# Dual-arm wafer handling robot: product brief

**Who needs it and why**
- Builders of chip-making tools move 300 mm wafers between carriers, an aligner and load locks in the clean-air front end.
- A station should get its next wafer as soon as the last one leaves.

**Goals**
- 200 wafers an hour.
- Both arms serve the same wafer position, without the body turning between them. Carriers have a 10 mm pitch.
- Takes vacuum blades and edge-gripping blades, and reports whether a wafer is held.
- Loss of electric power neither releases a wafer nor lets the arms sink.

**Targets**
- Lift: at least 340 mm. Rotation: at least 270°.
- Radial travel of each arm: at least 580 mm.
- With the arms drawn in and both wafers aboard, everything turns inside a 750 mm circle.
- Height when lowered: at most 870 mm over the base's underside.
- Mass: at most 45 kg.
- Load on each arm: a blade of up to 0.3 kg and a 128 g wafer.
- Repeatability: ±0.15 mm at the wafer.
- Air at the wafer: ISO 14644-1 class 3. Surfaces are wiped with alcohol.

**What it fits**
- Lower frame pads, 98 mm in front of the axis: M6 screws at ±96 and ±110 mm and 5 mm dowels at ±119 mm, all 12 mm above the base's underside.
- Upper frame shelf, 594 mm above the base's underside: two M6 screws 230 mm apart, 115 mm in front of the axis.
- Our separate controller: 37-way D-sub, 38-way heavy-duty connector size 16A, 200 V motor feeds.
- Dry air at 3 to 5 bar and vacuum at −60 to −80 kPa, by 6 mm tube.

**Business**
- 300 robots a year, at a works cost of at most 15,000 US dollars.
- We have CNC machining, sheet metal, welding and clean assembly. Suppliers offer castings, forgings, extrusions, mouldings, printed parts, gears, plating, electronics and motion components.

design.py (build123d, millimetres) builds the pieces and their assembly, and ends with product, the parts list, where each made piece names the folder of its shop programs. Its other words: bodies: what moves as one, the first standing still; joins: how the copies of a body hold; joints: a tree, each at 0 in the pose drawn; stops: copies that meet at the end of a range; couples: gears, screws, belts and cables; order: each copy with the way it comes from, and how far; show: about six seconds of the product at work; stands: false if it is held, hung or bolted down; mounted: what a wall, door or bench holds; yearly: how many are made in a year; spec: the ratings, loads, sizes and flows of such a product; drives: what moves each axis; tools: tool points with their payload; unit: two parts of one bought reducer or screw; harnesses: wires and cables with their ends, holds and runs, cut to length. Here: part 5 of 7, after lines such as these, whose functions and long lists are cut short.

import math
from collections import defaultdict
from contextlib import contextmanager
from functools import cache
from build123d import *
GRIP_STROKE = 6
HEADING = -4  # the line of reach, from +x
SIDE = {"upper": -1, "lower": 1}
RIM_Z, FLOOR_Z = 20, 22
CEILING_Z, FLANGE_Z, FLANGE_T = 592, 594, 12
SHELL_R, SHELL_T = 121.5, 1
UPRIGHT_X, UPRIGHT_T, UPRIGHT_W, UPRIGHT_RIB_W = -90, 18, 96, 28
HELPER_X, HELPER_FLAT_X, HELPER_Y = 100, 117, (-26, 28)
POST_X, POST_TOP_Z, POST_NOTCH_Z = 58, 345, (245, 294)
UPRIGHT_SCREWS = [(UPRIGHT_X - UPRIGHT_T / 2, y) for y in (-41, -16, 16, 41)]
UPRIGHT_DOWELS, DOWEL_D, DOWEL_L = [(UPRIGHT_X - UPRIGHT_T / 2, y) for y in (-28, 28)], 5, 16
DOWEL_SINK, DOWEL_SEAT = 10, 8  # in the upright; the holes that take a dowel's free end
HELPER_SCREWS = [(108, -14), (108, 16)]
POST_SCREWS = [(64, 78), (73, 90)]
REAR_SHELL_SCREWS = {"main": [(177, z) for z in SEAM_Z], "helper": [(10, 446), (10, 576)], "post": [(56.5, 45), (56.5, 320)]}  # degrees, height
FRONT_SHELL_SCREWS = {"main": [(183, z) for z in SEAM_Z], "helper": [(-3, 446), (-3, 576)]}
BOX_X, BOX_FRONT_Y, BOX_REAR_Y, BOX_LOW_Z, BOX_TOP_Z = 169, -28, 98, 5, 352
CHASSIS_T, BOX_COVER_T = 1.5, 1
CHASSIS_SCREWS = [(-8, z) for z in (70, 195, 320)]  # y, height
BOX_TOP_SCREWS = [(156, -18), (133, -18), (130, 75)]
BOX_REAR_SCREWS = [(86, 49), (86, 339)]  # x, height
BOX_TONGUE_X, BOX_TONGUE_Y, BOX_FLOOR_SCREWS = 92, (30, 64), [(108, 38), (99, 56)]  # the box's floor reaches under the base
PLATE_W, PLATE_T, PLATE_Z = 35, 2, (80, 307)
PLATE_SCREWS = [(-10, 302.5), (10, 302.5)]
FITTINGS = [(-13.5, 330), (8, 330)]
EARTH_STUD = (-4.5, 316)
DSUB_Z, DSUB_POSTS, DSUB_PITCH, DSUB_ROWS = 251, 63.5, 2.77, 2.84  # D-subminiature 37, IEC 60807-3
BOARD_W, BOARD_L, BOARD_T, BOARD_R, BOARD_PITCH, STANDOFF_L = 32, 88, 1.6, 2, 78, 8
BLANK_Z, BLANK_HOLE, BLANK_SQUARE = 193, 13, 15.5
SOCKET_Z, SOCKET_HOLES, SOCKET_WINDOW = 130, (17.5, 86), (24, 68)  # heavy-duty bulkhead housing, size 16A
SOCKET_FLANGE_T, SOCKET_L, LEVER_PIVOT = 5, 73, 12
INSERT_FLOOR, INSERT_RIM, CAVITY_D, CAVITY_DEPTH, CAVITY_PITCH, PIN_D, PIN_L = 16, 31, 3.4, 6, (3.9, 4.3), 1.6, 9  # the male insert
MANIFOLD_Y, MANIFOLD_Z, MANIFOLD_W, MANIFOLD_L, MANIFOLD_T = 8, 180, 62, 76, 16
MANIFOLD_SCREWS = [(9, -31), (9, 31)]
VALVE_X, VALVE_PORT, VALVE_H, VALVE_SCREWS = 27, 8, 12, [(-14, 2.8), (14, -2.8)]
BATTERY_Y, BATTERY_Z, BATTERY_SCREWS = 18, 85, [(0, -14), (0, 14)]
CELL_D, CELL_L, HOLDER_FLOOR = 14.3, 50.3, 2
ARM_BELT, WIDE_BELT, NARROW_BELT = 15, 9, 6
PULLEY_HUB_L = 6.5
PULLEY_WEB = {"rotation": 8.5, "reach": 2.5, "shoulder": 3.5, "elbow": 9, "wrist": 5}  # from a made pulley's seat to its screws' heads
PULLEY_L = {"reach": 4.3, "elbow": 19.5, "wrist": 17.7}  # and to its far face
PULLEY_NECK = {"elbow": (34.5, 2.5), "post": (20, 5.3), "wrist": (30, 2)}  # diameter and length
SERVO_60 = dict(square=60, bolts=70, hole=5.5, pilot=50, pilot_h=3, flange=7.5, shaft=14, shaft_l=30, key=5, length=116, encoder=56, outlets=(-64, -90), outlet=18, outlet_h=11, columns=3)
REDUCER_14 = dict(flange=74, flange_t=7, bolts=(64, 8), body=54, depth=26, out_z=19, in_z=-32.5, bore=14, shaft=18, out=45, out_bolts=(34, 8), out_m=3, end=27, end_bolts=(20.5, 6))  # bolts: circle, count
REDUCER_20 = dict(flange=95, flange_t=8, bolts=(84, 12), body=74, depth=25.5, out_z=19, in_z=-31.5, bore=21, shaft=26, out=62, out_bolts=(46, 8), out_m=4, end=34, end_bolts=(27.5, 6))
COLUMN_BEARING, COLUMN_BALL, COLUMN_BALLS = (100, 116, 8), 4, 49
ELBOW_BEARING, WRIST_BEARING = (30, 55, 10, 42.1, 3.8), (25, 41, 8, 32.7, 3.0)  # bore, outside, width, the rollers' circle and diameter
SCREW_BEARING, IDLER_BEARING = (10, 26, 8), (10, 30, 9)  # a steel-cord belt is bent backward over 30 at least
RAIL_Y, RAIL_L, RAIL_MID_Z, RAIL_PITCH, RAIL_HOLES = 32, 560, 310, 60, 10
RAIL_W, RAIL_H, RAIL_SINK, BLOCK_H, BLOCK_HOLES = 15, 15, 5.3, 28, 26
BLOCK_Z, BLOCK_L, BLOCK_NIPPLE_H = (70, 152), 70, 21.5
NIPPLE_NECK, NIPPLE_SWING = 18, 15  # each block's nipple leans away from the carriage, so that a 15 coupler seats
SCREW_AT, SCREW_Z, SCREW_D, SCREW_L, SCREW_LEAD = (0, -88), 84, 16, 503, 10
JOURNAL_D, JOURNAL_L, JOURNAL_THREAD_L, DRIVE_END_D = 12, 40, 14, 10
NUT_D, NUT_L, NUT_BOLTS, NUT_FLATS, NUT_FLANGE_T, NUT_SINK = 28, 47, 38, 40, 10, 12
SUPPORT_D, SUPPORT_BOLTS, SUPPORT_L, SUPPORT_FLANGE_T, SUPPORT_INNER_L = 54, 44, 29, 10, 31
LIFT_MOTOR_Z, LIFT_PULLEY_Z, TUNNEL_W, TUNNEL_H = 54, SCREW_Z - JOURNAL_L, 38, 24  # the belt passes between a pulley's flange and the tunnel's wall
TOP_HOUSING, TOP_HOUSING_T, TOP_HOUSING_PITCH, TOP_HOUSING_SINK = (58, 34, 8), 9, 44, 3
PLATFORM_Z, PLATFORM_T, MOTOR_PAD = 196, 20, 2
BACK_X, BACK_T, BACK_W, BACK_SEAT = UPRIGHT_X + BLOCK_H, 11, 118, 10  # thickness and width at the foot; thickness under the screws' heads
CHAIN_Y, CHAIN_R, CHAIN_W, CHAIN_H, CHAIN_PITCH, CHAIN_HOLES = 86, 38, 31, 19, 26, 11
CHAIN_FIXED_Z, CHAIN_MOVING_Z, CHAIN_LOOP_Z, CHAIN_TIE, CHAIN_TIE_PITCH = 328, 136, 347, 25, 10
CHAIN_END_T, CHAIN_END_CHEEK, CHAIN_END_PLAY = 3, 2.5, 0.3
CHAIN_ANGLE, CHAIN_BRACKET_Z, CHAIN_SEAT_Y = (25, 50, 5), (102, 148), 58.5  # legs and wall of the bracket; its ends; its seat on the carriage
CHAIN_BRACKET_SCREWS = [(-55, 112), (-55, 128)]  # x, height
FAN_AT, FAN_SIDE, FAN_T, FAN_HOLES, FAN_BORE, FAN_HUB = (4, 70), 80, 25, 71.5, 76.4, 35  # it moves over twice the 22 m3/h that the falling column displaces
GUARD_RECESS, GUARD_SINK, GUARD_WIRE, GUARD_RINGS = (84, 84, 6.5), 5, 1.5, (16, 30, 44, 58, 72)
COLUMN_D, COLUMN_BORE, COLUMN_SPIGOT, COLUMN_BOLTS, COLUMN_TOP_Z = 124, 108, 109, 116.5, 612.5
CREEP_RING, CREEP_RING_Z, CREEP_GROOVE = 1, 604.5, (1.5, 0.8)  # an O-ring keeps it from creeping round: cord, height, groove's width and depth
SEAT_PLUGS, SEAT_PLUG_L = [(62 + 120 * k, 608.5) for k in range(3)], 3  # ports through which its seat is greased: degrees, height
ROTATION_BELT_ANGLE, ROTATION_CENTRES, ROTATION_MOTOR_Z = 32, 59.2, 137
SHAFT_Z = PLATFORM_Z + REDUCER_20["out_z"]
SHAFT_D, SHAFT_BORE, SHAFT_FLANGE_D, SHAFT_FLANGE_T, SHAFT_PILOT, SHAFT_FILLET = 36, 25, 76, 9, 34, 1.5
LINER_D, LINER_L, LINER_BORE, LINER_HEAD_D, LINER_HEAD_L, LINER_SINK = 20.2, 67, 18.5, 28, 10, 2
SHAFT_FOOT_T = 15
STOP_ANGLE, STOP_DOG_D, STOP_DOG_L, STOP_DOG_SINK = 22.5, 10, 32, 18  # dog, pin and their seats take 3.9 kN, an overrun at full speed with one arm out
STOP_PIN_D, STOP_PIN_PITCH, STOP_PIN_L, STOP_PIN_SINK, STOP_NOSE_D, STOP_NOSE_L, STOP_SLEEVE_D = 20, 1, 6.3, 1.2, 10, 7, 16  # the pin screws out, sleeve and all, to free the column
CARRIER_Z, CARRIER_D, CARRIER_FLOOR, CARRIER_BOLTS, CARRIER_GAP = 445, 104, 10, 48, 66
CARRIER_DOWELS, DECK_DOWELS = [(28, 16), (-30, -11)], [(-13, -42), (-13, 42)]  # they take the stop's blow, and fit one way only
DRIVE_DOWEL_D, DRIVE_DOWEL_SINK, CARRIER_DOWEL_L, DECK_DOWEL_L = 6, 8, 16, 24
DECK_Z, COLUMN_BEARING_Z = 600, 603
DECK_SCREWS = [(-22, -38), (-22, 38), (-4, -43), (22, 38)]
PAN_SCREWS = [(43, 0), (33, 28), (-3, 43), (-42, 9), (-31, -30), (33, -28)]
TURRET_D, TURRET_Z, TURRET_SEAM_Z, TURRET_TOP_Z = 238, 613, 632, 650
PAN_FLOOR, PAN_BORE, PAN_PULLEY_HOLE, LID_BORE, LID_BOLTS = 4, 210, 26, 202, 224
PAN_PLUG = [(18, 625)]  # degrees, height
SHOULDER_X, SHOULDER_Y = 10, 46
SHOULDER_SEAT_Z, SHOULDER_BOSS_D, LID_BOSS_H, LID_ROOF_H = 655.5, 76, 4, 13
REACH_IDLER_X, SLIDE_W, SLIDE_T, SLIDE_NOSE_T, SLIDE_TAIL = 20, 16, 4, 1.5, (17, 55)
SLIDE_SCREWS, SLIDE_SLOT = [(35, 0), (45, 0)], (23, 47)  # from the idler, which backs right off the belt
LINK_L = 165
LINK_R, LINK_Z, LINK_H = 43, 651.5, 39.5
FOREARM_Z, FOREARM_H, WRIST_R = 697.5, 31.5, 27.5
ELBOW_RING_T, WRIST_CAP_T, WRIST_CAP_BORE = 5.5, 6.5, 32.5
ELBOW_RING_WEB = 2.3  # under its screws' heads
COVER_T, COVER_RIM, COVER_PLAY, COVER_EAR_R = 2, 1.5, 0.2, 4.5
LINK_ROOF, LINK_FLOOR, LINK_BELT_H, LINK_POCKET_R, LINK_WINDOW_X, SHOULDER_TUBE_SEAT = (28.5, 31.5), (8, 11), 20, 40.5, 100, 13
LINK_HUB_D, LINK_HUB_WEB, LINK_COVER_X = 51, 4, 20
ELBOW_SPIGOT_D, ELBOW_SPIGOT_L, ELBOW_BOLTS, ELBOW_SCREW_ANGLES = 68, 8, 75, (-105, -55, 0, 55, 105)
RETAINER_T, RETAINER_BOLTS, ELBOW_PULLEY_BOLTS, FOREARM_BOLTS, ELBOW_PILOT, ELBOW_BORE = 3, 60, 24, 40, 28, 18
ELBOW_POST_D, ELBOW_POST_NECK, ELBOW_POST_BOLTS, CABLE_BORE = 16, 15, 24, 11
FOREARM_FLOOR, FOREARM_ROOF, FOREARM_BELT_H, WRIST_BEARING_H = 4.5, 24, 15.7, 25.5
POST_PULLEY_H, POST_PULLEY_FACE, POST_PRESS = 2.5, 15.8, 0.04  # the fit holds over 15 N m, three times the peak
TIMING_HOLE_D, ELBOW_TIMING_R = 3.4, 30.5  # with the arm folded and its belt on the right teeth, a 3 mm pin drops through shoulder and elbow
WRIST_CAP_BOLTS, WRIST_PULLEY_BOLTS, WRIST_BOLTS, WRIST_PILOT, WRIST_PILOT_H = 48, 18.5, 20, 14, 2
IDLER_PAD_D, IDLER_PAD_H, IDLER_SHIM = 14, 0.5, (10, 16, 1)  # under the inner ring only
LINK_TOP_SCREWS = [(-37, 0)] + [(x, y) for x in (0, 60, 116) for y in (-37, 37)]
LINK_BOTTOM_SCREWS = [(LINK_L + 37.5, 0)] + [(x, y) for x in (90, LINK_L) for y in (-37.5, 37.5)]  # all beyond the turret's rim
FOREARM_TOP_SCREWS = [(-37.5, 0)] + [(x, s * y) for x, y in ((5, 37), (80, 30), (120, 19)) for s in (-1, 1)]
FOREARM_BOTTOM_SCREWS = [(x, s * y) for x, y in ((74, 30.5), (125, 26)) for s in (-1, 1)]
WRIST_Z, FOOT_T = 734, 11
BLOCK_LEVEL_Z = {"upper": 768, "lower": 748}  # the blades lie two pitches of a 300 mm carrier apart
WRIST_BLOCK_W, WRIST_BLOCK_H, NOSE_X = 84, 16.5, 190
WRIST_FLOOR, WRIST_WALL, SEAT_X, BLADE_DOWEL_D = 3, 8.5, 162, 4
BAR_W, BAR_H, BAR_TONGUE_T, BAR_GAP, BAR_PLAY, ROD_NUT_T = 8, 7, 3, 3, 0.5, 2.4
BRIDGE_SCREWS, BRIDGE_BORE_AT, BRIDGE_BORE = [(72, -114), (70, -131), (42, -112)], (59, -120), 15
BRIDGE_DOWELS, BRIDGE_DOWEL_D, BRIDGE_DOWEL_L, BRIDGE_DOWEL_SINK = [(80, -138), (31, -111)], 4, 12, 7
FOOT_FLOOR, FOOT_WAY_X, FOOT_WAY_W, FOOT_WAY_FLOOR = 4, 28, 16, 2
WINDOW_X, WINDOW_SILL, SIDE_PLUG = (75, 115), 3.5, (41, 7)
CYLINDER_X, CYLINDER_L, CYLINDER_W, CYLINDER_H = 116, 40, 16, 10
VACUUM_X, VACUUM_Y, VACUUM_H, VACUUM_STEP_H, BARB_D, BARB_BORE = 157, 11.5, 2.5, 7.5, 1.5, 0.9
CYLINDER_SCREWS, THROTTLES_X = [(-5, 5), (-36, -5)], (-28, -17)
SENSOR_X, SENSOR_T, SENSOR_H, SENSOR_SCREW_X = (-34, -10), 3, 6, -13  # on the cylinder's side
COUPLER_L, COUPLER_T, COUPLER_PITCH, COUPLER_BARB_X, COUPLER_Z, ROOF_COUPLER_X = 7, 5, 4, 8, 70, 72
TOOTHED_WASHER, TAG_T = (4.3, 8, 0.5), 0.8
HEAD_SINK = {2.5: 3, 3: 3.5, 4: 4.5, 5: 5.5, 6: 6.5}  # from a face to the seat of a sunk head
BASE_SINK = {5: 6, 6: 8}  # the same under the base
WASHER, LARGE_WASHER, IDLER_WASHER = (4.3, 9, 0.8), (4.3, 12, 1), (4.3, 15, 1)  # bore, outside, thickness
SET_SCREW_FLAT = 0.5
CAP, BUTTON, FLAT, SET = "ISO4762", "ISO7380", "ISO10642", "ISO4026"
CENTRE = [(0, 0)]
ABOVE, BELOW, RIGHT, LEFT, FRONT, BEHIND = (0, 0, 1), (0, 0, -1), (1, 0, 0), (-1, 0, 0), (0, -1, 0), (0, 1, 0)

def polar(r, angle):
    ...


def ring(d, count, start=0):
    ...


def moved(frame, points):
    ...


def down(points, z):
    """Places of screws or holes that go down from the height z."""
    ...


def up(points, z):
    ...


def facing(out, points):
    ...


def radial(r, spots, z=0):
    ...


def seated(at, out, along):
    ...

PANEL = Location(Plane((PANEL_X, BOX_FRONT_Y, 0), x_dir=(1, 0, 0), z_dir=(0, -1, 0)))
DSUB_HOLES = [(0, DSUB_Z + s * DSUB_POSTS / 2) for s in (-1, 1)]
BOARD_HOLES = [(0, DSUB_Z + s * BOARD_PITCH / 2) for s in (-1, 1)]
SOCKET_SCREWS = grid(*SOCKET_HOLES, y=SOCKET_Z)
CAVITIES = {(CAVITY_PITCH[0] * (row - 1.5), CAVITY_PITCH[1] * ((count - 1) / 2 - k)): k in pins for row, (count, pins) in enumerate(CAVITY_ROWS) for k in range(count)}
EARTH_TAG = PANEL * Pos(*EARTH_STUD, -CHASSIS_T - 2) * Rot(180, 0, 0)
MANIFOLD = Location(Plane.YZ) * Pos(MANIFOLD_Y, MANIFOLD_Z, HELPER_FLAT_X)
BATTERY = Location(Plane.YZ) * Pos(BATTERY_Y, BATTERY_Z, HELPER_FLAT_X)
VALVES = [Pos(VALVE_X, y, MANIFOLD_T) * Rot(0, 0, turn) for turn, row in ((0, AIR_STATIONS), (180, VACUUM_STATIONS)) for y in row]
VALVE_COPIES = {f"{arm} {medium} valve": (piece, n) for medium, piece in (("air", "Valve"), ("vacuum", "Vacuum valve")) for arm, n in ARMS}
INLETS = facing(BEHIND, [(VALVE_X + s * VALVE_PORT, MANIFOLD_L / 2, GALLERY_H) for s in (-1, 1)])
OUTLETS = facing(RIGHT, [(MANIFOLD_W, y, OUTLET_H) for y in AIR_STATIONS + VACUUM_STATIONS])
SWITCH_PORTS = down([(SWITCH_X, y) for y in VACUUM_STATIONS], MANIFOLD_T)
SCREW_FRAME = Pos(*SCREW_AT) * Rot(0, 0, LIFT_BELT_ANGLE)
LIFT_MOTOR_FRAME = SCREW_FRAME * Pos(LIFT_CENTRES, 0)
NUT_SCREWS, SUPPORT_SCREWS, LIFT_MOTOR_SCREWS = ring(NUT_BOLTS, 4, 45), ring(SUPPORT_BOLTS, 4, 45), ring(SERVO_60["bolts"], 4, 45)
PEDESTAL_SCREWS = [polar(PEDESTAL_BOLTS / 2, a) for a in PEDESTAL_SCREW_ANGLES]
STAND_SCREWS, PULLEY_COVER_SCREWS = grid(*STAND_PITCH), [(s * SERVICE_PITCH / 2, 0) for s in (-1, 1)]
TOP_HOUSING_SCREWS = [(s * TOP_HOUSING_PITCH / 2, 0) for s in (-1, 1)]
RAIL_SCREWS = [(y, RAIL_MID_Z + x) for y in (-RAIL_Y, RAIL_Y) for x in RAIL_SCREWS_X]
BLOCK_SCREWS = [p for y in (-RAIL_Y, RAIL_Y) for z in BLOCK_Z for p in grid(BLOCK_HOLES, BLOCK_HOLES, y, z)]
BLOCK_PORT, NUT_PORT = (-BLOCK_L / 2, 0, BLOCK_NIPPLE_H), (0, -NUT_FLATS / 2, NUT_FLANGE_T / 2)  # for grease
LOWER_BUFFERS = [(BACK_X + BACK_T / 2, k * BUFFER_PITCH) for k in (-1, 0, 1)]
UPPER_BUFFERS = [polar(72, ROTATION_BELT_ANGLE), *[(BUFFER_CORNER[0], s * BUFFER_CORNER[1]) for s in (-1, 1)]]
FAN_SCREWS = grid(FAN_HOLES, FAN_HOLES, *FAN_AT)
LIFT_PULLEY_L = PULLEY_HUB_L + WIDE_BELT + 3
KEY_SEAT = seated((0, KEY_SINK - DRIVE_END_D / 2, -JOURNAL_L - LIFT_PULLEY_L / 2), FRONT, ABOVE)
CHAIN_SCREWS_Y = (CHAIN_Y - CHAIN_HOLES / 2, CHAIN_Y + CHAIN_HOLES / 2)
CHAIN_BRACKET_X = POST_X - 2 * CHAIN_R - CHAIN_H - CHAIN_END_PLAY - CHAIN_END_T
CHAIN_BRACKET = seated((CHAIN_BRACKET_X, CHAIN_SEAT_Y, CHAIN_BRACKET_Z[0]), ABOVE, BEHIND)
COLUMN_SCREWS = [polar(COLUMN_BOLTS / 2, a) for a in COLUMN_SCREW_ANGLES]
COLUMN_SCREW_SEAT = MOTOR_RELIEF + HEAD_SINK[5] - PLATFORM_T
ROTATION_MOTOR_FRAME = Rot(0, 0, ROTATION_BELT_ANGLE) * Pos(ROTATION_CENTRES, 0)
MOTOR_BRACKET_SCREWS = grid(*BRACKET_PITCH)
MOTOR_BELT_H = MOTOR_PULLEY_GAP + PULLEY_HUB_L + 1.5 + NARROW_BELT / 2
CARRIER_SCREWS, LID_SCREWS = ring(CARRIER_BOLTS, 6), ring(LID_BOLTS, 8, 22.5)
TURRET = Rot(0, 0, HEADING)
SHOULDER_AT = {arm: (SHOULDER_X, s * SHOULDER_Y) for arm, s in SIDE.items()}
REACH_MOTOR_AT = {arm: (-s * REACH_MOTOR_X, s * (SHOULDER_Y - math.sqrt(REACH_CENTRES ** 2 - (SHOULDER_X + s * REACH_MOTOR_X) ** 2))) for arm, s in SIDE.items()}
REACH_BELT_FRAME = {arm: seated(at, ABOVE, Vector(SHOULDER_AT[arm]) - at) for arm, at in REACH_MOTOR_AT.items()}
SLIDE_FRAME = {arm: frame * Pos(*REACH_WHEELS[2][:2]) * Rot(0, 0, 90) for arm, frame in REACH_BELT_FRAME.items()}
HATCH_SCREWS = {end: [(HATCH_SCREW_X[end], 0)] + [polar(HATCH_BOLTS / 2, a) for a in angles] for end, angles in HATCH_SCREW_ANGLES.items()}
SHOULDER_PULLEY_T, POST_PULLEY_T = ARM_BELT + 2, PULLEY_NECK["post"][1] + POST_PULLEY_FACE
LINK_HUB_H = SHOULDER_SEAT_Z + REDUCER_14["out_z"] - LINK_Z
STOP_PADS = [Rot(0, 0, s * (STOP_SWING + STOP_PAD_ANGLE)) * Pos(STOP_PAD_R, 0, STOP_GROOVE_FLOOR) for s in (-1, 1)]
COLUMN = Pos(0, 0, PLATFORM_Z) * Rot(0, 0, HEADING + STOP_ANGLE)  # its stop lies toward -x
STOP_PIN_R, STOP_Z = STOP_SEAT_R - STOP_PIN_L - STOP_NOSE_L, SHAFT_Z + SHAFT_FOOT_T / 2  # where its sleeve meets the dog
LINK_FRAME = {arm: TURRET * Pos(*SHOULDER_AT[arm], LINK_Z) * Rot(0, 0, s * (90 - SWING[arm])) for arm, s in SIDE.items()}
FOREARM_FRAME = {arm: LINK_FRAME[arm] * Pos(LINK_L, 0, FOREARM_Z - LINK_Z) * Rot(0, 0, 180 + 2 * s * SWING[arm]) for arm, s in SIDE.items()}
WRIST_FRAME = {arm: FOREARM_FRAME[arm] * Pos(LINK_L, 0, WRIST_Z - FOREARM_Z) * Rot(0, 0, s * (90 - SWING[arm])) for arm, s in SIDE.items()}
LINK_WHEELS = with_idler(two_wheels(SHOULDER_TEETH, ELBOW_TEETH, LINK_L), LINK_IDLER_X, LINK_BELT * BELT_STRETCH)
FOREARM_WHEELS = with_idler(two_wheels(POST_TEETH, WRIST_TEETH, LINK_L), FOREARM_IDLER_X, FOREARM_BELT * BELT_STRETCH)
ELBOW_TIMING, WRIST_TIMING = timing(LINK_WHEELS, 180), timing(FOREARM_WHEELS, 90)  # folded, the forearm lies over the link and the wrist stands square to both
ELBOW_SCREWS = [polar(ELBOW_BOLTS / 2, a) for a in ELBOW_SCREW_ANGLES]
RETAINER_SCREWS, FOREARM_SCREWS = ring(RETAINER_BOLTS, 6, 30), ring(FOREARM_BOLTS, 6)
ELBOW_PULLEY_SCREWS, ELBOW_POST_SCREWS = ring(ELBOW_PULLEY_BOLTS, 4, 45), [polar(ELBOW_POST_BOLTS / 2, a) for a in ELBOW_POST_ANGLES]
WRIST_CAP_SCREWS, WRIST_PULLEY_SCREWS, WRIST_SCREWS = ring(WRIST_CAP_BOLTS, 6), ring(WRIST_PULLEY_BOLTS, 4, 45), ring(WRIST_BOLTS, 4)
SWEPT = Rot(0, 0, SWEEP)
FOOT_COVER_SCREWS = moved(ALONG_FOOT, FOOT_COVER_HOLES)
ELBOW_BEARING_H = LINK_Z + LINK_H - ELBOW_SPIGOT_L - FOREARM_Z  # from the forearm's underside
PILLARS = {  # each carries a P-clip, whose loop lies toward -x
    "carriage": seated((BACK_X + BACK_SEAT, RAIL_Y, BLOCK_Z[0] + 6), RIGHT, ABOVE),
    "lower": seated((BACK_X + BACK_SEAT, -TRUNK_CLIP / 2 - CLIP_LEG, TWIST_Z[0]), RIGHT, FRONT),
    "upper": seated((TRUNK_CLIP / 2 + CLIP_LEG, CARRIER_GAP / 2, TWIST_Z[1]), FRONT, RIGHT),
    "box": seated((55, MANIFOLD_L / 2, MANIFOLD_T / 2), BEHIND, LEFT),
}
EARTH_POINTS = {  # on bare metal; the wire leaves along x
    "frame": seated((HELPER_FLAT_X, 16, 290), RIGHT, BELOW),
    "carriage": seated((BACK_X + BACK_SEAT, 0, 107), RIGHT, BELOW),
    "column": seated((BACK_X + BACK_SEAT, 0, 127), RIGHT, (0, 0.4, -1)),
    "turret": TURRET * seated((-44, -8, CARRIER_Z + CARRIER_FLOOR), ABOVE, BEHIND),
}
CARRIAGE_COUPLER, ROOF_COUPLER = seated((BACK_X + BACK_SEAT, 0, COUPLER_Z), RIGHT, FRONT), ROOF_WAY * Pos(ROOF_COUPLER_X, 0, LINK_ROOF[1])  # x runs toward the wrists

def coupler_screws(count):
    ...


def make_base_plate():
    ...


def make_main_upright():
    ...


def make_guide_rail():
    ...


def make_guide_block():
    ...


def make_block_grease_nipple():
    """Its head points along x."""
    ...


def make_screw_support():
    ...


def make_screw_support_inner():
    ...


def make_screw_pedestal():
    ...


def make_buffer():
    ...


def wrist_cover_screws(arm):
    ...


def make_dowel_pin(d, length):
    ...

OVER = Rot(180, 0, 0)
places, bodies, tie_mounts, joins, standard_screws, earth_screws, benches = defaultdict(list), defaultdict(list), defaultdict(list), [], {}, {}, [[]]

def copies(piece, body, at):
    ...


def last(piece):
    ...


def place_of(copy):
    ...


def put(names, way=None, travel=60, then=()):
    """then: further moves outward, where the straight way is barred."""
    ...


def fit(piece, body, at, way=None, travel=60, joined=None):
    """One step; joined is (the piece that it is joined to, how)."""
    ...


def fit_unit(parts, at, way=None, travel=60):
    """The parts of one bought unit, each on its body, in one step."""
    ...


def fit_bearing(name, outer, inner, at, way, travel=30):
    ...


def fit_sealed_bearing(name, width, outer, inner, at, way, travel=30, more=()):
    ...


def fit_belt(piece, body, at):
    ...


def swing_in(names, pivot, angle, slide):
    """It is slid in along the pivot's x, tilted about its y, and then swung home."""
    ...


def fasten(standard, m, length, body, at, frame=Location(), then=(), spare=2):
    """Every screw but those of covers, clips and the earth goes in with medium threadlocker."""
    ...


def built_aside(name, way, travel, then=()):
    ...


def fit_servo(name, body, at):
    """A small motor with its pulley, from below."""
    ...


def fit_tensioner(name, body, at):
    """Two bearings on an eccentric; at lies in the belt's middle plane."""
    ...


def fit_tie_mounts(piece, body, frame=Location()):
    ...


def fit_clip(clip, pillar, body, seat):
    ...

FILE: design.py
def fit_earth_point(name, body):
    """A screw of its own clamps the wire's ring on a toothed washer."""
    seat = EARTH_POINTS[name]
    fit("Toothed washer", body, seat, tuple(Plane(seat).z_dir), 5)
    fasten(CAP, 4, 8, body, down(CENTRE, TOOTHED_WASHER[2] + TAG_T), seat)
    earth_screws[name] = last("Cap screw M4x8")


def fit_coupler(piece, count, body, seat, screw_l):
    fit(piece, body, seat, tuple(Plane(seat).z_dir), 10)
    fasten(FLAT, 2.5, screw_l, body, down(coupler_screws(count), COUPLER_T), seat)


def build_frame_and_guides():
    fit("Base plate", "frame", Location())
    with built_aside("main upright", ABOVE, 60):
        fit("Main upright", "frame", Pos(0, 0, FLOOR_Z))
        fit("Upright dowel", "frame", up(UPRIGHT_DOWELS, FLOOR_Z + DOWEL_SINK), BELOW, 12, ("Main upright", "press"))
        fit("Upright dowel", "frame", down(UPRIGHT_DOWELS, CEILING_Z - DOWEL_SINK), ABOVE, 12, ("Main upright", "press"))
    fasten(CAP, 6, 25, "frame", up(UPRIGHT_SCREWS, BASE_SINK[6]))
    for y in (-RAIL_Y, RAIL_Y):
        rail = copies("Guide rail", "frame", Pos(UPRIGHT_X, y, RAIL_MID_Z) * Rot(0, 90, 0))
        put(rail, RIGHT)
        fasten(CAP, 4, 16, "frame", facing(RIGHT, [(UPRIGHT_X + RAIL_H - RAIL_SINK, *p) for p in RAIL_SCREWS if p[0] == y]))
        for z in BLOCK_Z:
            block = Pos(UPRIGHT_X, y, z) * Rot(0, 90, 0)
            with built_aside(f"guide block {len(places['Guide block']) + 1}", ABOVE, RAIL_L):
                fit("Guide block", "carriage", block)
                fit("Block grease nipple", "carriage", block * seated(BLOCK_PORT, LEFT, (0, y, 0)) * Rot(0, 0, math.copysign(NIPPLE_SWING, y)), ABOVE, 6)
    fit("Buffer", "frame", down(LOWER_BUFFERS, FLOOR_Z), ABOVE, 12)
    fit("Screw pedestal", "frame", SCREW_FRAME * Pos(0, 0, FLOOR_Z), ABOVE)
    fasten(CAP, 5, 25, "frame", up(PEDESTAL_SCREWS, BASE_SINK[5]), SCREW_FRAME)
    fit_unit({"Screw support": "frame", "Screw support inner": "ball screw"}, SCREW_FRAME * Pos(0, 0, SCREW_Z), ABOVE)
    fasten(CAP, 4, 18, "frame", down(SUPPORT_SCREWS, SCREW_Z - SUPPORT_L + SUPPORT_FLANGE_T), SCREW_FRAME)
    fit_unit({"Fan frame": "frame", "Fan rotor": "fan"}, Pos(*FAN_AT, FLOOR_Z), ABOVE)
    fasten(BUTTON, 4, 35, "frame", down(FAN_SCREWS, FLOOR_Z + FAN_T))
    fit("Fan guard", "frame", Pos(*FAN_AT, GUARD_SINK - GUARD_WIRE), BELOW, 10)
    fasten(BUTTON, 4, 8, "frame", up(FAN_SCREWS, GUARD_SINK - GUARD_WIRE))
    fit_tie_mounts("Base plate", "frame")


def build_column():
    reducer, pulley = REDUCER_20, Pos(0, 0, PLATFORM_Z + REDUCER_20["in_z"])
    stop = radial(STOP_PIN_R + STOP_NOSE_L, [(HEADING + STOP_ANGLE + 180, STOP_Z)])[0]
    with built_aside("column", ABOVE, 600):
        fit("Carriage", "carriage", Pos(0, 0, PLATFORM_Z))
        fit("Chain bracket", "carriage", CHAIN_BRACKET, BEHIND)
        fasten(CAP, 4, 14, "carriage", facing(BEHIND, [(x, CHAIN_SEAT_Y + CHAIN_ANGLE[2], z) for x, z in CHAIN_BRACKET_SCREWS]))
        fit("Chain end", "carriage", seated((CHAIN_BRACKET_X, CHAIN_Y, CHAIN_MOVING_Z), RIGHT, ABOVE), RIGHT, 10)
        fasten(FLAT, 4, 8, "carriage", facing(RIGHT, [(CHAIN_BRACKET_X + CHAIN_END_T, y, CHAIN_MOVING_Z) for y in CHAIN_SCREWS_Y]))
        fit_coupler("Carriage coupler", 4, "carriage", CARRIAGE_COUPLER, 10)
        put(copies("Rotation reducer", "carriage", Pos(0, 0, PLATFORM_Z)) + copies("Rotation reducer output", "turret", TURRET * Pos(0, 0, PLATFORM_Z))
            + copies("Rotation reducer input", "rotation input", Pos(0, 0, PLATFORM_Z)), ABOVE)
        fasten(CAP, 3, 14, "carriage", down(ring(*reducer["bolts"]), PLATFORM_Z + reducer["flange_t"]))
        fit("Rotation pulley", "rotation input", pulley, BELOW, 20)
        fasten(CAP, 3, 12, "rotation input", up(ring(*reducer["end_bolts"]), -PULLEY_WEB["rotation"]), pulley)
        with built_aside("rotation shaft", ABOVE, 80):
            fit("Rotation shaft", "turret", TURRET * Pos(0, 0, SHAFT_Z))
            fit("Rotation cable tube", "turret", Pos(0, 0, SHAFT_Z + LINER_SINK), BELOW, 15, ("Rotation shaft", "press"))
            fit("Carrier dowel", "turret", down(moved(TURRET, CARRIER_DOWELS), CARRIER_Z - DRIVE_DOWEL_SINK), ABOVE, 12, ("Rotation shaft", "press"))
        for x, y in moved(TURRET, ring(*reducer["out_bolts"])):
            fasten(CAP, 4, 20, "turret", down([(x, y)], SHAFT_Z + SHAFT_FOOT_T), then=[(5 * x, 5 * y, 0)])
        fit("Stop dog", "turret", radial(SHAFT_FLANGE_D / 2 - STOP_DOG_SINK, [(HEADING + STOP_ANGLE, STOP_Z)]), (*polar(1, HEADING + STOP_ANGLE), 0), 20, ("Rotation shaft", "press"))
        with built_aside("motor carrier", ABOVE, 60):
            fit("Motor carrier", "turret", TURRET * Pos(0, 0, CARRIER_Z))
            fit("Deck dowel", "turret", down(moved(TURRET, DECK_DOWELS), DECK_Z - DRIVE_DOWEL_SINK), ABOVE, 12, ("Motor carrier", "press"))  # through the deck into the pan
        fasten(CAP, 4, 18, "turret", down(CARRIER_SCREWS, CARRIER_Z + CARRIER_FLOOR), TURRET)
        build_motor_deck()
        fit_clip("Trunk clip", "Short pillar", "turret", TURRET * PILLARS["upper"])
        fit_earth_point("turret", "turret")
        fit("Column", "carriage", COLUMN, ABOVE, 420)
        fasten(CAP, 5, 20, "carriage", up(COLUMN_SCREWS, PLATFORM_Z + COLUMN_SCREW_SEAT))
        with built_aside("rotation stop", tuple(Plane(stop).z_dir), 25):
            fit("Stop pin", "carriage", stop)
            fit("Stop sleeve", "carriage", stop * OVER, tuple(-Plane(stop).z_dir), 10, ("Stop pin", "press"))
        benches[-1].append({"put": copies("Creep ring", "carriage", Pos(0, 0, CREEP_RING_Z)), "in_place": "threaded"})
        fit_sealed_bearing("Column bearing", COLUMN_BEARING[2], "carriage", "turret", Pos(0, 0, COLUMN_BEARING_Z), ABOVE, 60, ["balls"])
        joins.append(["Column bearing inner ring-1", "Motor deck-1", "press"])
        fasten(SET, 4, SEAT_PLUG_L, "carriage", radial(COLUMN_D / 2, SEAT_PLUGS))
    behind_pulley = [(y, z) for y, z in BLOCK_SCREWS if abs(y) < RAIL_Y and z > BLOCK_Z[1]]
    for row, then in (([p for p in BLOCK_SCREWS if p not in behind_pulley], ()), (behind_pulley, [(6, 0, 0), (0, 0, -30), (150, 0, 0)])):
        fasten(CAP, 4, 14, "carriage", facing(RIGHT, [(BACK_X + BACK_SEAT, *p) for p in row]), then=then)
    fit_clip("Carriage clip", "Short pillar", "carriage", PILLARS["carriage"])
    fit_earth_point("column", "carriage")
    fit_earth_point("carriage", "carriage")
    outward = [(*polar(120, ROTATION_BELT_ANGLE), 0)]
    with built_aside("rotation drive", BELOW, 5, outward):
        fit("Rotation motor bracket", "carriage", ROTATION_MOTOR_FRAME * Pos(0, 0, ROTATION_MOTOR_Z))
        fit_servo("rotation motor", "carriage", ROTATION_MOTOR_FRAME * Pos(0, 0, ROTATION_MOTOR_Z) * Rot(0, 0, 90))
    fit_belt("Rotation belt", "carriage", Pos(0, 0, ROTATION_MOTOR_Z + MOTOR_BELT_H) * Rot(0, 0, ROTATION_BELT_ANGLE))
    put(copies("Washer", "carriage", up(moved(ROTATION_MOTOR_FRAME, MOTOR_BRACKET_SCREWS), ROTATION_MOTOR_Z)), BELOW, 5, outward)
    fasten(CAP, 4, 45, "carriage", up(MOTOR_BRACKET_SCREWS, ROTATION_MOTOR_Z - WASHER[2]), ROTATION_MOTOR_FRAME, outward)
    fit_clip("Trunk clip", "Long pillar", "carriage", PILLARS["lower"])  # the column's harness hangs through the belt, and is unplugged below this clip to change it


def build_lift_drive():
    screw, set_screw = SCREW_FRAME * Pos(0, 0, SCREW_Z), [(0, PULLEY_HUB_L / 2)]
    put(copies("Ball screw", "ball screw", screw) + copies("Ball nut", "carriage", Pos(*SCREW_AT, PLATFORM_Z - NUT_SINK)), ABOVE, 600)
    fasten(BUTTON, 5, 18, "carriage", down(NUT_SCREWS, PLATFORM_Z - NUT_SINK + NUT_FLANGE_T), Pos(*SCREW_AT))  # low heads leave the upper buffers room to give
    fit("Nut grease nipple", "carriage", place_of("Ball nut-1") * seated(NUT_PORT, FRONT, RIGHT), FRONT, 8)
    fit("Lock nut", "ball screw", screw * Pos(0, 0, -SUPPORT_INNER_L) * OVER, BELOW)
    pulley = SCREW_FRAME * Pos(0, 0, LIFT_PULLEY_Z) * OVER
    put(copies("Screw key", "ball screw", screw * KEY_SEAT), tuple(Plane(screw * KEY_SEAT).z_dir), 4, [(0, 0, -60)])
    fit("Screw pulley", "ball screw", pulley, BELOW)
    fit("Large washer", "ball screw", pulley * Pos(0, 0, LIFT_PULLEY_L), BELOW)
    fasten(CAP, 4, 10, "ball screw", down(CENTRE, LIFT_PULLEY_L + LARGE_WASHER[2]), pulley)
    fasten(SET, 4, 5, "ball screw", radial(DRIVE_END_D / 2 + 4.5, set_screw), pulley)
    motor = LIFT_MOTOR_FRAME * Pos(0, 0, LIFT_MOTOR_Z) * Rot(0, 0, 90) * OVER
    pulley = motor * Pos(0, 0, LIFT_MOTOR_Z - LIFT_PULLEY_Z)
    with built_aside("lift motor", RIGHT, 130):
        fit_unit({"Lift motor": "frame", "Lift motor shaft": "lift motor"}, motor)
        fit("Lift motor pulley", "lift motor", pulley, BELOW, 25)
        fasten(SET, 4, 5, "lift motor", radial(SERVO_60["shaft"] / 2 + 5, set_screw), pulley)
        fit("Motor stand", "frame", LIFT_MOTOR_FRAME * Pos(0, 0, FLOOR_Z), BELOW, 40)
        fasten(CAP, 5, 16, "frame", up(LIFT_MOTOR_SCREWS, -SERVO_60["flange"]), motor)
    fit_belt("Lift belt", "frame", SCREW_FRAME * Pos(0, 0, LIFT_PULLEY_Z - PULLEY_HUB_L - 1.5 - WIDE_BELT / 2))
    fasten(CAP, 5, 25, "frame", up(STAND_SCREWS, BASE_SINK[5]), LIFT_MOTOR_FRAME)
    fit("Pulley cover", "frame", Pos(*SCREW_AT), BELOW, 10)
    fasten(FLAT, 2.5, 6, "frame", up(PULLEY_COVER_SCREWS, 0), Pos(*SCREW_AT))


def build_chain_and_top():
    with built_aside("corner post", BEHIND, 60):
        fit("Corner post", "frame", Pos(0, 0, FLOOR_Z))
        fit_tie_mounts("Corner post", "frame")
    fasten(CAP, 5, 25, "frame", up(POST_SCREWS, BASE_SINK[5]))
    fit("Cable chain", "frame", Pos(POST_X - CHAIN_R - CHAIN_H / 2, CHAIN_Y, CHAIN_LOOP_Z) * Rot(90, 0, 0), ABOVE)
    fasten(BUTTON, 4, 8, "frame", facing(LEFT, [(POST_X - 2, y, CHAIN_FIXED_Z) for y in CHAIN_SCREWS_Y]), then=[(-25, 0, 0), (0, 60, 0)])
    with built_aside("helper upright", RIGHT, 60):
        fit("Helper upright", "frame", Pos(0, 0, FLOOR_Z))
        fit_tie_mounts("Helper upright", "frame")
    fasten(CAP, 6, 25, "frame", up(HELPER_SCREWS, BASE_SINK[6]))
    housing, bearing = Pos(*SCREW_AT, CEILING_Z + TOP_HOUSING_SINK - TOP_HOUSING_T), Pos(*SCREW_AT, SCREW_Z + SCREW_L)
    with built_aside("top bearing", ABOVE, 40):
        fit("Top bearing housing", "frame", housing)
        fit_bearing("Screw bearing", "frame", "ball screw", bearing, ABOVE)
    fit("Circlip", "ball screw", bearing * Pos(0, 0, SCREW_BEARING[2]), ABOVE, 10, ("Ball screw", "snap"))
    with built_aside("top plate", ABOVE, 60):
        fit("Top plate", "frame", Pos(0, 0, FLANGE_Z))
        fit("Buffer", "frame", up(UPPER_BUFFERS, CEILING_Z), BELOW, 12)
    fasten(CAP, 6, 20, "frame", down(UPRIGHT_SCREWS + HELPER_SCREWS, FLANGE_Z + FLANGE_T - HEAD_SINK[6]))
    fasten(CAP, 4, 10, "frame", up(TOP_HOUSING_SCREWS, HEAD_SINK[4]), housing, [(0, 0, -6), (0, -60, 0)])


def build_motor_deck():
    with built_aside("motor deck", ABOVE, 120):
        fit("Motor deck", "turret", TURRET * Pos(0, 0, DECK_Z))
        for arm, at in REACH_MOTOR_AT.items():
            fit_servo(f"{arm} motor", "turret", TURRET * Pos(*at, DECK_Z) * Rot(0, 0, 180))
    fasten(CAP, 4, 16, "turret", down(DECK_SCREWS, TURRET_Z - HEAD_SINK[4]), TURRET)


def build_turret():
    fit("Turret pan", "turret", TURRET * Pos(0, 0, TURRET_Z), ABOVE)
    fasten(FLAT, 4, 12, "turret", down(PAN_SCREWS, TURRET_Z + PAN_FLOOR), TURRET)
    fit("Turret plug", "turret", [TURRET * p for p in radial(TURRET_D / 2, PAN_PLUG)], (*polar(1, HEADING + PAN_PLUG[0][0]), 0), 10)
    for arm in SIDE:
        slide = TURRET * SLIDE_FRAME[arm] * Pos(0, 0, TURRET_Z + PAN_FLOOR)
        idler = slide * Pos(0, 0, SLIDE_NOSE_T + IDLER_PAD_H)
        with built_aside(f"{arm} reach idler", ABOVE, 30):
            fit("Tensioner slide", "turret", slide)
            fit_bearing("Reach idler", f"{arm} reach idler", "turret", idler, ABOVE)
            fit("Idler washer", "turret", idler * Pos(0, 0, IDLER_BEARING[2]), ABOVE, 5)
            fasten(BUTTON, 4, 8, "turret", down(CENTRE, IDLER_BEARING[2] + IDLER_WASHER[2]), idler)
        fasten(CAP, 3, 8, "turret", down(SLIDE_SCREWS, SLIDE_T), slide)  # it is left drawn back, and set through the hatch once the belt is on
    fit("Turret lid", "turret", TURRET * Pos(0, 0, TURRET_SEAM_Z), ABOVE)
    fasten(CAP, 4, 20, "turret", down(LID_SCREWS, TURRET_TOP_Z - HEAD_SINK[4]), TURRET)
    for arm, at in SHOULDER_AT.items():
        reducer, seat = REDUCER_14, TURRET * Pos(*at, SHOULDER_SEAT_Z)
        fit_belt("Reach belt", "turret", TURRET * REACH_BELT_FRAME[arm] * Pos(0, 0, DECK_Z + MOTOR_BELT_H))  # it has 6 to spare, and is held open through the hatch as the pulley comes down
        with built_aside(f"{arm} shoulder", ABOVE, 60):
            put(copies("Shoulder reducer", "turret", seat) + copies("Shoulder reducer input", f"{arm} input", seat)
                + copies("Shoulder reducer output", f"{arm} link", LINK_FRAME[arm] * Pos(0, 0, SHOULDER_SEAT_Z - LINK_Z)))
            fit("Reach pulley", f"{arm} input", seat * Pos(0, 0, reducer["in_z"]), BELOW, 20)
            fasten(BUTTON, 3, 6, f"{arm} input", up(ring(*reducer["end_bolts"]), reducer["in_z"] - PULLEY_WEB["reach"]), seat)
        pulley = seat * Pos(0, 0, reducer["flange_t"]) * Rot(0, 0, 90 * SIDE[arm])
        fit("Shoulder flange", "turret", pulley, ABOVE, 20)
        with built_aside(f"{arm} shoulder pulley", ABOVE, 20):
            fit("Shoulder pulley", "turret", pulley)
            fit("Shoulder buffer", "turret", [pulley * pad for pad in STOP_PADS[::-SIDE[arm]]], ABOVE, 12, ("Shoulder pulley", "glue"))  # the rear one first
        fasten(CAP, 3, 16, "turret", down(ring(*reducer["bolts"]), PULLEY_WEB["shoulder"]), pulley)
    for end, screws in HATCH_SCREWS.items():
        fit(f"{end.title()} hatch", "turret", TURRET * Pos(0, 0, TURRET_TOP_Z - COVER_T), ABOVE, 40)
        fasten(FLAT, 2.5, 5, "turret", down(screws, TURRET_TOP_Z), TURRET)

def build_arm(arm):
    link, forearm, wrist = f"{arm} link", f"{arm} forearm", f"{arm} wrist"
    on_link, on_forearm, on_wrist = LINK_FRAME[arm], FOREARM_FRAME[arm], WRIST_FRAME[arm]
    elbow = on_link * Pos(LINK_L, 0)
    post_pulley = elbow * Pos(0, 0, FOREARM_Z + POST_PULLEY_H - LINK_Z) * Rot(0, 0, 180)
    fit_belt("Link belt", link, on_link * Pos(0, 0, LINK_BELT_H))  # meshed with the shoulder pulley in full view; its free end is led into the link from below
    with built_aside(link, ABOVE, 75):
        fit("Lower link", link, on_link)
        fit("Shoulder cable tube", link, on_link * Pos(0, 0, LINK_ROOF[1]), ABOVE, 75, ("Lower link", "press"))
    fasten(CAP, 3, 8, link, down(ring(*REDUCER_14["out_bolts"]), LINK_HUB_H + LINK_HUB_WEB), on_link)
    with built_aside(f"{arm} elbow", ABOVE, 60):
        bearing = on_forearm * Pos(0, 0, ELBOW_BEARING_H)
        retainer = elbow * Pos(0, 0, LINK_H - ELBOW_SPIGOT_L - RETAINER_T)
        fit("Elbow housing", link, elbow * Pos(0, 0, LINK_H))
        fit_sealed_bearing("Elbow bearing", ELBOW_BEARING[2], link, forearm, bearing, BELOW)
        fit("Elbow retainer", link, retainer, BELOW, 20)
        fasten(FLAT, 2.5, 8, link, up(RETAINER_SCREWS, 0), retainer)
        fit("Elbow shaft", forearm, on_forearm, ABOVE, 20)
        fit("Elbow flange", forearm, bearing, BELOW, 20)
        fit("Elbow pulley", forearm, bearing * Rot(0, 0, -ELBOW_TIMING), BELOW, 20)
        fasten(CAP, 3, 16, forearm, up(ELBOW_PULLEY_SCREWS, -PULLEY_WEB["elbow"]), bearing)
        fit("Elbow post", link, elbow * Pos(0, 0, LINK_FLOOR[1]) * Rot(0, 0, 180), BELOW)
        with built_aside(f"{arm} post pulley", ABOVE, 30):
            fit("Post pulley", link, post_pulley, joined=("Elbow post", "press"))
            fit("Post flange", link, post_pulley, BELOW, 10)
        fasten(SET, 3, 6, link, radial(ELBOW_POST_NECK / 2 - SET_SCREW_FLAT + 6, [(0, PULLEY_NECK["post"][1] / 2)]), post_pulley)
    fasten(CAP, 3, 8, link, down(ELBOW_SCREWS, LINK_H + ELBOW_RING_WEB), elbow)
    fasten(FLAT, 3, 16, link, up(ELBOW_POST_SCREWS, COVER_T), elbow)
    fit_tensioner(f"{link} idler", link, on_link * Pos(*LINK_WHEELS[2][:2], LINK_BELT_H))
    fit_coupler("Arm coupler", 3, link, on_link * ROOF_COUPLER, 8)  # the arm's tubes are laid from here, with both sides of the link open
    swing_in(copies("Link bottom cover", link, on_link), on_link * Pos(LINK_COVER_X, 0), 0.9, 80)
    fasten(FLAT, 2.5, 6, link, up(LINK_BOTTOM_SCREWS, 0), on_link)
    fit("Link top cover", link, on_link * Pos(0, 0, LINK_H - COVER_T), ABOVE, 10)
    fasten(FLAT, 2.5, 6, link, down(LINK_TOP_SCREWS, LINK_H), on_link)
    with built_aside(forearm, ABOVE, 40):
        bearing = on_wrist * Pos(0, 0, FOREARM_Z + WRIST_BEARING_H - WRIST_Z)
        cap = on_forearm * Pos(LINK_L, 0, FOREARM_H - COVER_T)
        fit("Forearm", forearm, on_forearm)
        fit_sealed_bearing("Wrist bearing", WRIST_BEARING[2], forearm, wrist, bearing, ABOVE)
        fit("Wrist cap", forearm, cap, ABOVE, 20)
        fasten(CAP, 2.5, 8, forearm, down(WRIST_CAP_SCREWS, WRIST_CAP_T - HEAD_SINK[2.5]), cap)
        fit("Wrist shaft", wrist, on_wrist, ABOVE, 20)
        fit_belt("Forearm belt", forearm, on_forearm * Pos(0, 0, FOREARM_BELT_H))  # its other end lies slack until it is slid over the post pulley's teeth
        with built_aside(f"{arm} wrist pulley", BELOW, 30):
            fit("Wrist pulley", wrist, bearing * Rot(0, 0, -WRIST_TIMING))
            fit("Wrist flange", wrist, bearing * Pos(0, 0, -PULLEY_L["wrist"]), BELOW, 10, ("Wrist pulley", "press"))
        fasten(CAP, 3, 12, wrist, up(WRIST_PULLEY_SCREWS, -PULLEY_WEB["wrist"]), bearing)
        fit("Wrist bush", wrist, on_wrist * Pos(0, 0, WRIST_PILOT_H), ABOVE, 30, ("Wrist shaft", "press"))
    fasten(FLAT, 3, 8, forearm, down(FOREARM_SCREWS, FOREARM_FLOOR), on_forearm)
    fit("Post bush", link, post_pulley * Pos(0, 0, POST_PULLEY_T), ABOVE, 70, ("Elbow post", "press"))
    joins.append([last("Post bush"), last("Elbow post"), "snap"])
    fit_tensioner(f"{forearm} idler", forearm, on_forearm * Pos(*FOREARM_WHEELS[2][:2], FOREARM_BELT_H))
    fasten(SET, 4, 3, forearm, down([(-ELBOW_TIMING_R, 0)], FOREARM_FLOOR), on_forearm)
    fit_tie_mounts("Forearm", forearm, on_forearm)
    past_wrist = [tuple(Plane(on_forearm).x_dir * LINK_L)]  # with the arm swung out, the tubes are led up the wrist and their way is shut
    put(copies("Forearm bottom cover", forearm, on_forearm), BELOW, 2 * COVER_T, past_wrist)
    fasten(FLAT, 2.5, 6, forearm, up(FOREARM_BOTTOM_SCREWS, 0), on_forearm, past_wrist, spare=0.3)
    fit("Forearm top cover", forearm, on_forearm * Pos(0, 0, FOREARM_H - COVER_T), ABOVE, 10)
    fasten(FLAT, 2.5, 6, forearm, down(FOREARM_TOP_SCREWS, FOREARM_H), on_forearm)


def build_wrist(arm):
    wrist, frame = f"{arm} wrist", WRIST_FRAME[arm]
    block = frame * Pos(0, 0, BLOCK_LEVEL_Z[arm] - WRIST_Z)
    if arm == "lower":
        fit("Wrist spacer", wrist, frame, ABOVE, 10)
        fit("Lower wrist block", wrist, block, ABOVE, 10)
        fasten(CAP, 3, 22, wrist, down(WRIST_SCREWS, WRIST_FLOOR), block)
        fasten(SET, 3, 4, wrist, facing(FRONT, [(SIDE_PLUG[0], -SHOULDER_Y - WRIST_BLOCK_W / 2, SIDE_PLUG[1])]), block)
    else:
        with built_aside("bridge", ABOVE, 3):
            fit("Bridge foot", wrist, frame * SWEPT)
            with built_aside("bridge post", ABOVE, 10):
                fit("Bridge post", wrist, frame * SWEPT * Pos(0, 0, FOOT_T))
                fit("Bridge dowel", wrist, [frame * SWEPT * p for p in up(BRIDGE_DOWELS, FOOT_T + BRIDGE_DOWEL_SINK)], BELOW, 10, ("Bridge post", "press"))
                fit("Bridge dowel", wrist, [block * SWEPT * p for p in down(BRIDGE_DOWELS, -BRIDGE_DOWEL_SINK)], ABOVE, 10, ("Bridge post", "press"))
            fasten(CAP, 4, 16, wrist, up(BRIDGE_SCREWS, HEAD_SINK[4]), frame * SWEPT)
        fasten(FLAT, 3, 8, wrist, down(WRIST_SCREWS, FOOT_FLOOR), frame)
        fit("Foot cover", wrist, frame * SWEPT * Pos(0, 0, FOOT_T - COVER_T), ABOVE, 30)
        fasten(FLAT, 2.5, 6, wrist, down(FOOT_COVER_SCREWS, FOOT_T), frame * SWEPT)
        fit("Upper wrist block", wrist, block, ABOVE, 10)
        fasten(CAP, 4, 12, wrist, down(BRIDGE_SCREWS, WRIST_FLOOR), block * SWEPT)
    cylinder = block * Pos(CYLINDER_X, -SIDE[arm] * SHOULDER_Y, WRIST_FLOOR + CYLINDER_H / 2)
    with built_aside(f"{arm} grip", ABOVE, 20):
        fit_unit({"Grip cylinder": wrist, "Grip cylinder rod": f"{arm} push bar"}, cylinder)
        fit("Rod nut", f"{arm} push bar", cylinder * seated((GRIP_STROKE + BAR_GAP - ROD_NUT_T, 0, 0), RIGHT, BEHIND), (*polar(1, HEADING), 0), 12)  # locks the bar where it is set
        fit("Push bar", f"{arm} push bar", cylinder * Pos(GRIP_STROKE + BAR_GAP, 0), (*polar(1, HEADING), 0), 10)
        throttle, turns = {"upper": ("Inline throttle", (ABOVE, ABOVE)), "lower": ("Throttle", (LEFT, RIGHT))}[arm]
        fit(throttle, wrist, [cylinder * seated((x, -CYLINDER_W / 2, 0), FRONT, turn) for x, turn in zip(THROTTLES_X, turns)], (*polar(1, HEADING - 90), 0), 6)
        fit("Grip sensor", wrist, cylinder, (*polar(1, HEADING + 90), 0), 6)
        fasten(CAP, 2, 6, wrist, facing(BEHIND, [(SENSOR_SCREW_X, CYLINDER_W / 2 + SENSOR_T, 0)]), cylinder)
    fasten(CAP, 2.5, 10, wrist, down(CYLINDER_SCREWS, CYLINDER_H / 2 - HEAD_SINK[2.5]), cylinder)
    vacuum = block * Pos(0, VACUUM_Y - SIDE[arm] * SHOULDER_Y)
    fit_unit({"Barb elbow": wrist, "Banjo screw": wrist}, vacuum * Pos(VACUUM_X, 0, VACUUM_STEP_H) * Rot(0, 0, 180), ABOVE, 15)
    fasten(SET, 3, 4, wrist, facing(RIGHT, [(NOSE_X, 0, VACUUM_H)]), vacuum)  # set in thread sealant, it plugs the passage
    fit_tie_mounts(f"{arm.title()} wrist block", wrist, block)
    fit(f"{arm.title()} wrist cover", wrist, block * Pos(0, 0, WRIST_BLOCK_H - COVER_T), ABOVE, 10)
    fasten(FLAT, 2.5, 6, wrist, down(wrist_cover_screws(arm), WRIST_BLOCK_H), block)


def build_box_and_shell():
    def on_panel(at):
        return [PANEL * p for p in at]

    dsub, socket = PANEL * Pos(0, DSUB_Z), PANEL * Pos(0, SOCKET_Z, PLATE_T)
    with built_aside("connector box", RIGHT, 80):
        fit("Box chassis", "frame", Location())
        fit("Clinch nut M3", "frame", up(BOX_TOP_SCREWS, BOX_TOP_Z - BOX_COVER_T - CHASSIS_T), BELOW, 5, ("Box chassis", "press"))
        fit("Clinch nut M3", "frame", on_panel(up(PLATE_SCREWS + SOCKET_SCREWS, -CHASSIS_T)), BEHIND, 5, ("Box chassis", "press"))
        fit("Clinch nut M4", "frame", on_panel(up([EARTH_STUD], -CHASSIS_T)), BEHIND, 5, ("Box chassis", "press"))
        fasten(SET, 4, 20, "frame", down([EARTH_STUD], 8), PANEL)
        fit("Earth nut", "frame", PANEL * Pos(*EARTH_STUD), FRONT, 10)
        fit("Earth nut", "frame", EARTH_TAG * Pos(0, 0, 0.8), BEHIND, 10)  # on the earth wire's ring
        for at in FITTINGS:
            fit_unit({"Bulkhead fitting": "frame", "Release collar": "frame"}, PANEL * Pos(*at) * Rot(0, 0, 30), FRONT, 25)
            fit("Bulkhead nut", "frame", PANEL * Pos(*at, -CHASSIS_T) * Rot(0, 0, 30) * OVER, BEHIND, 20)
        with built_aside("connector plate", FRONT, 30):
            fit("Connector plate", "frame", PANEL)
            fit("Board standoff", "frame", on_panel(up(BOARD_HOLES, 0)), BEHIND, 6)
            fit("Blanking plug", "frame", PANEL * Pos(0, BLANK_Z, PLATE_T), FRONT, 12, ("Connector plate", "snap"))
        fasten(CAP, 3, 6, "frame", down(PLATE_SCREWS, PLATE_T), PANEL)
        put(copies("Socket gasket", "frame", socket) + copies("Socket housing", "frame", socket) + copies("Socket insert", "frame", socket)
            + copies("Socket pin", "frame", [socket * Pos(*at, INSERT_FLOOR) for at, pin in CAVITIES.items() if pin])
            + copies("Socket earth bracket", "frame", [socket, socket * Rot(0, 0, 180)]) + copies("Socket lever", "socket lever", socket * Pos(0, 0, LEVER_PIVOT)), FRONT, 20)
        fasten(BUTTON, 3, 12, "frame", down(SOCKET_SCREWS, PLATE_T + SOCKET_FLANGE_T), PANEL)
        with built_aside("connector board", BEHIND, 20):
            fit("Connector board", "frame", dsub * Pos(0, 0, -STANDOFF_L) * OVER)
            fit_unit({"Signal plug shell": "frame", "Signal plug insert": "frame"}, dsub, FRONT, 10)  # its 37 tails are soldered in the board, and aren't drawn
        fit("Jack post", "frame", on_panel(down(DSUB_HOLES, PLATE_T / 2)), FRONT, 8)
        fasten(CAP, 2.5, 6, "frame", up(BOARD_HOLES, -STANDOFF_L - BOARD_T), PANEL)
    fasten(CAP, 4, 8, "frame", facing(RIGHT, [(HELPER_FLAT_X + CHASSIS_T, *p) for p in CHASSIS_SCREWS]))
    fasten(CAP, 3, 8, "frame", up(BOX_FLOOR_SCREWS, BOX_LOW_Z))
    fit_earth_point("frame", "frame")
    with built_aside("valves", RIGHT, 80):
        fit("Valve manifold", "frame", MANIFOLD)
        fit("Inlet fitting", "frame", [MANIFOLD * p for p in INLETS], ABOVE, 8)
        fit("Barb fitting", "frame", [MANIFOLD * p for p in OUTLETS], BEHIND, 8)
        fit("Vacuum switch", "frame", [MANIFOLD * p for p in SWITCH_PORTS], RIGHT, 8)
        for (name, (piece, _)), place in zip(VALVE_COPIES.items(), VALVES):
            fit_unit({piece: "frame", f"{piece} spool": name}, MANIFOLD * place, RIGHT, 25)
        fasten(CAP, 2, 16, "frame", [valve * p for valve in VALVES for p in down(VALVE_SCREWS, VALVE_H)], MANIFOLD)
        fit_tie_mounts("Valve manifold", "frame")
        fit_clip("Box clip", "Long pillar", "frame", MANIFOLD * PILLARS["box"])
    fasten(CAP, 4, 20, "frame", down(MANIFOLD_SCREWS, MANIFOLD_T - HEAD_SINK[4]), MANIFOLD)
    fit("Battery holder", "frame", BATTERY, RIGHT)
    fasten(FLAT, 2.5, 6, "frame", down(BATTERY_SCREWS, HOLDER_FLOOR), BATTERY)
    fit("Encoder battery", "frame", BATTERY * Pos(0, -CELL_L / 2, HOLDER_FLOOR + CELL_D / 2) * Rot(-90, 0, 0), RIGHT, 60, ("Battery holder", "snap"))
    for piece, way, screws in (("Front shell", FRONT, FRONT_SHELL_SCREWS), ("Rear shell", BEHIND, REAR_SHELL_SCREWS)):
        fit(piece, "frame", Pos(0, 0, RIM_Z), way, 150)
        fasten(BUTTON, 3, 6, "frame", radial(SHELL_R, sum(screws.values(), [])))
    fit("Box cover", "frame", Location(), RIGHT, 110)
    fasten(BUTTON, 3, 6, "frame", down(BOX_TOP_SCREWS, BOX_TOP_Z) + facing(BEHIND, [(x, BOX_REAR_Y, z) for x, z in BOX_REAR_SCREWS]))


build_frame_and_guides()
build_column()
build_lift_drive()
build_chain_and_top()
build_turret()
build_arm("upper")
build_arm("lower")
build_wrist("upper")
build_wrist("lower")
build_box_and_shell()


def placed(piece, shape):
    return [place * shape for place in places[piece]]


if __name__ == "__main__":
    assembly = Compound(children=[
        *placed("Base plate", make_base_plate()),  # Base plate
        *placed("Main upright", make_main_upright()),  # Main upright
        *placed("Upright dowel", make_dowel_pin(DOWEL_D, DOWEL_L)),  # Upright dowel
        *placed("Guide rail", make_guide_rail()),  # Guide rail
        *placed("Guide block", make_guide_block()),  # Guide block
        *placed("Block grease nipple", make_block_grease_nipple()),  # Block grease nipple
        *placed("Buffer", make_buffer()),  # Buffer
        *placed("Screw pedestal", make_screw_pedestal()),  # Screw pedestal
        *placed("Screw support", make_screw_support()),  # Screw support
        *placed("Screw support inner", make_screw_support_inner()),  # Screw support inner
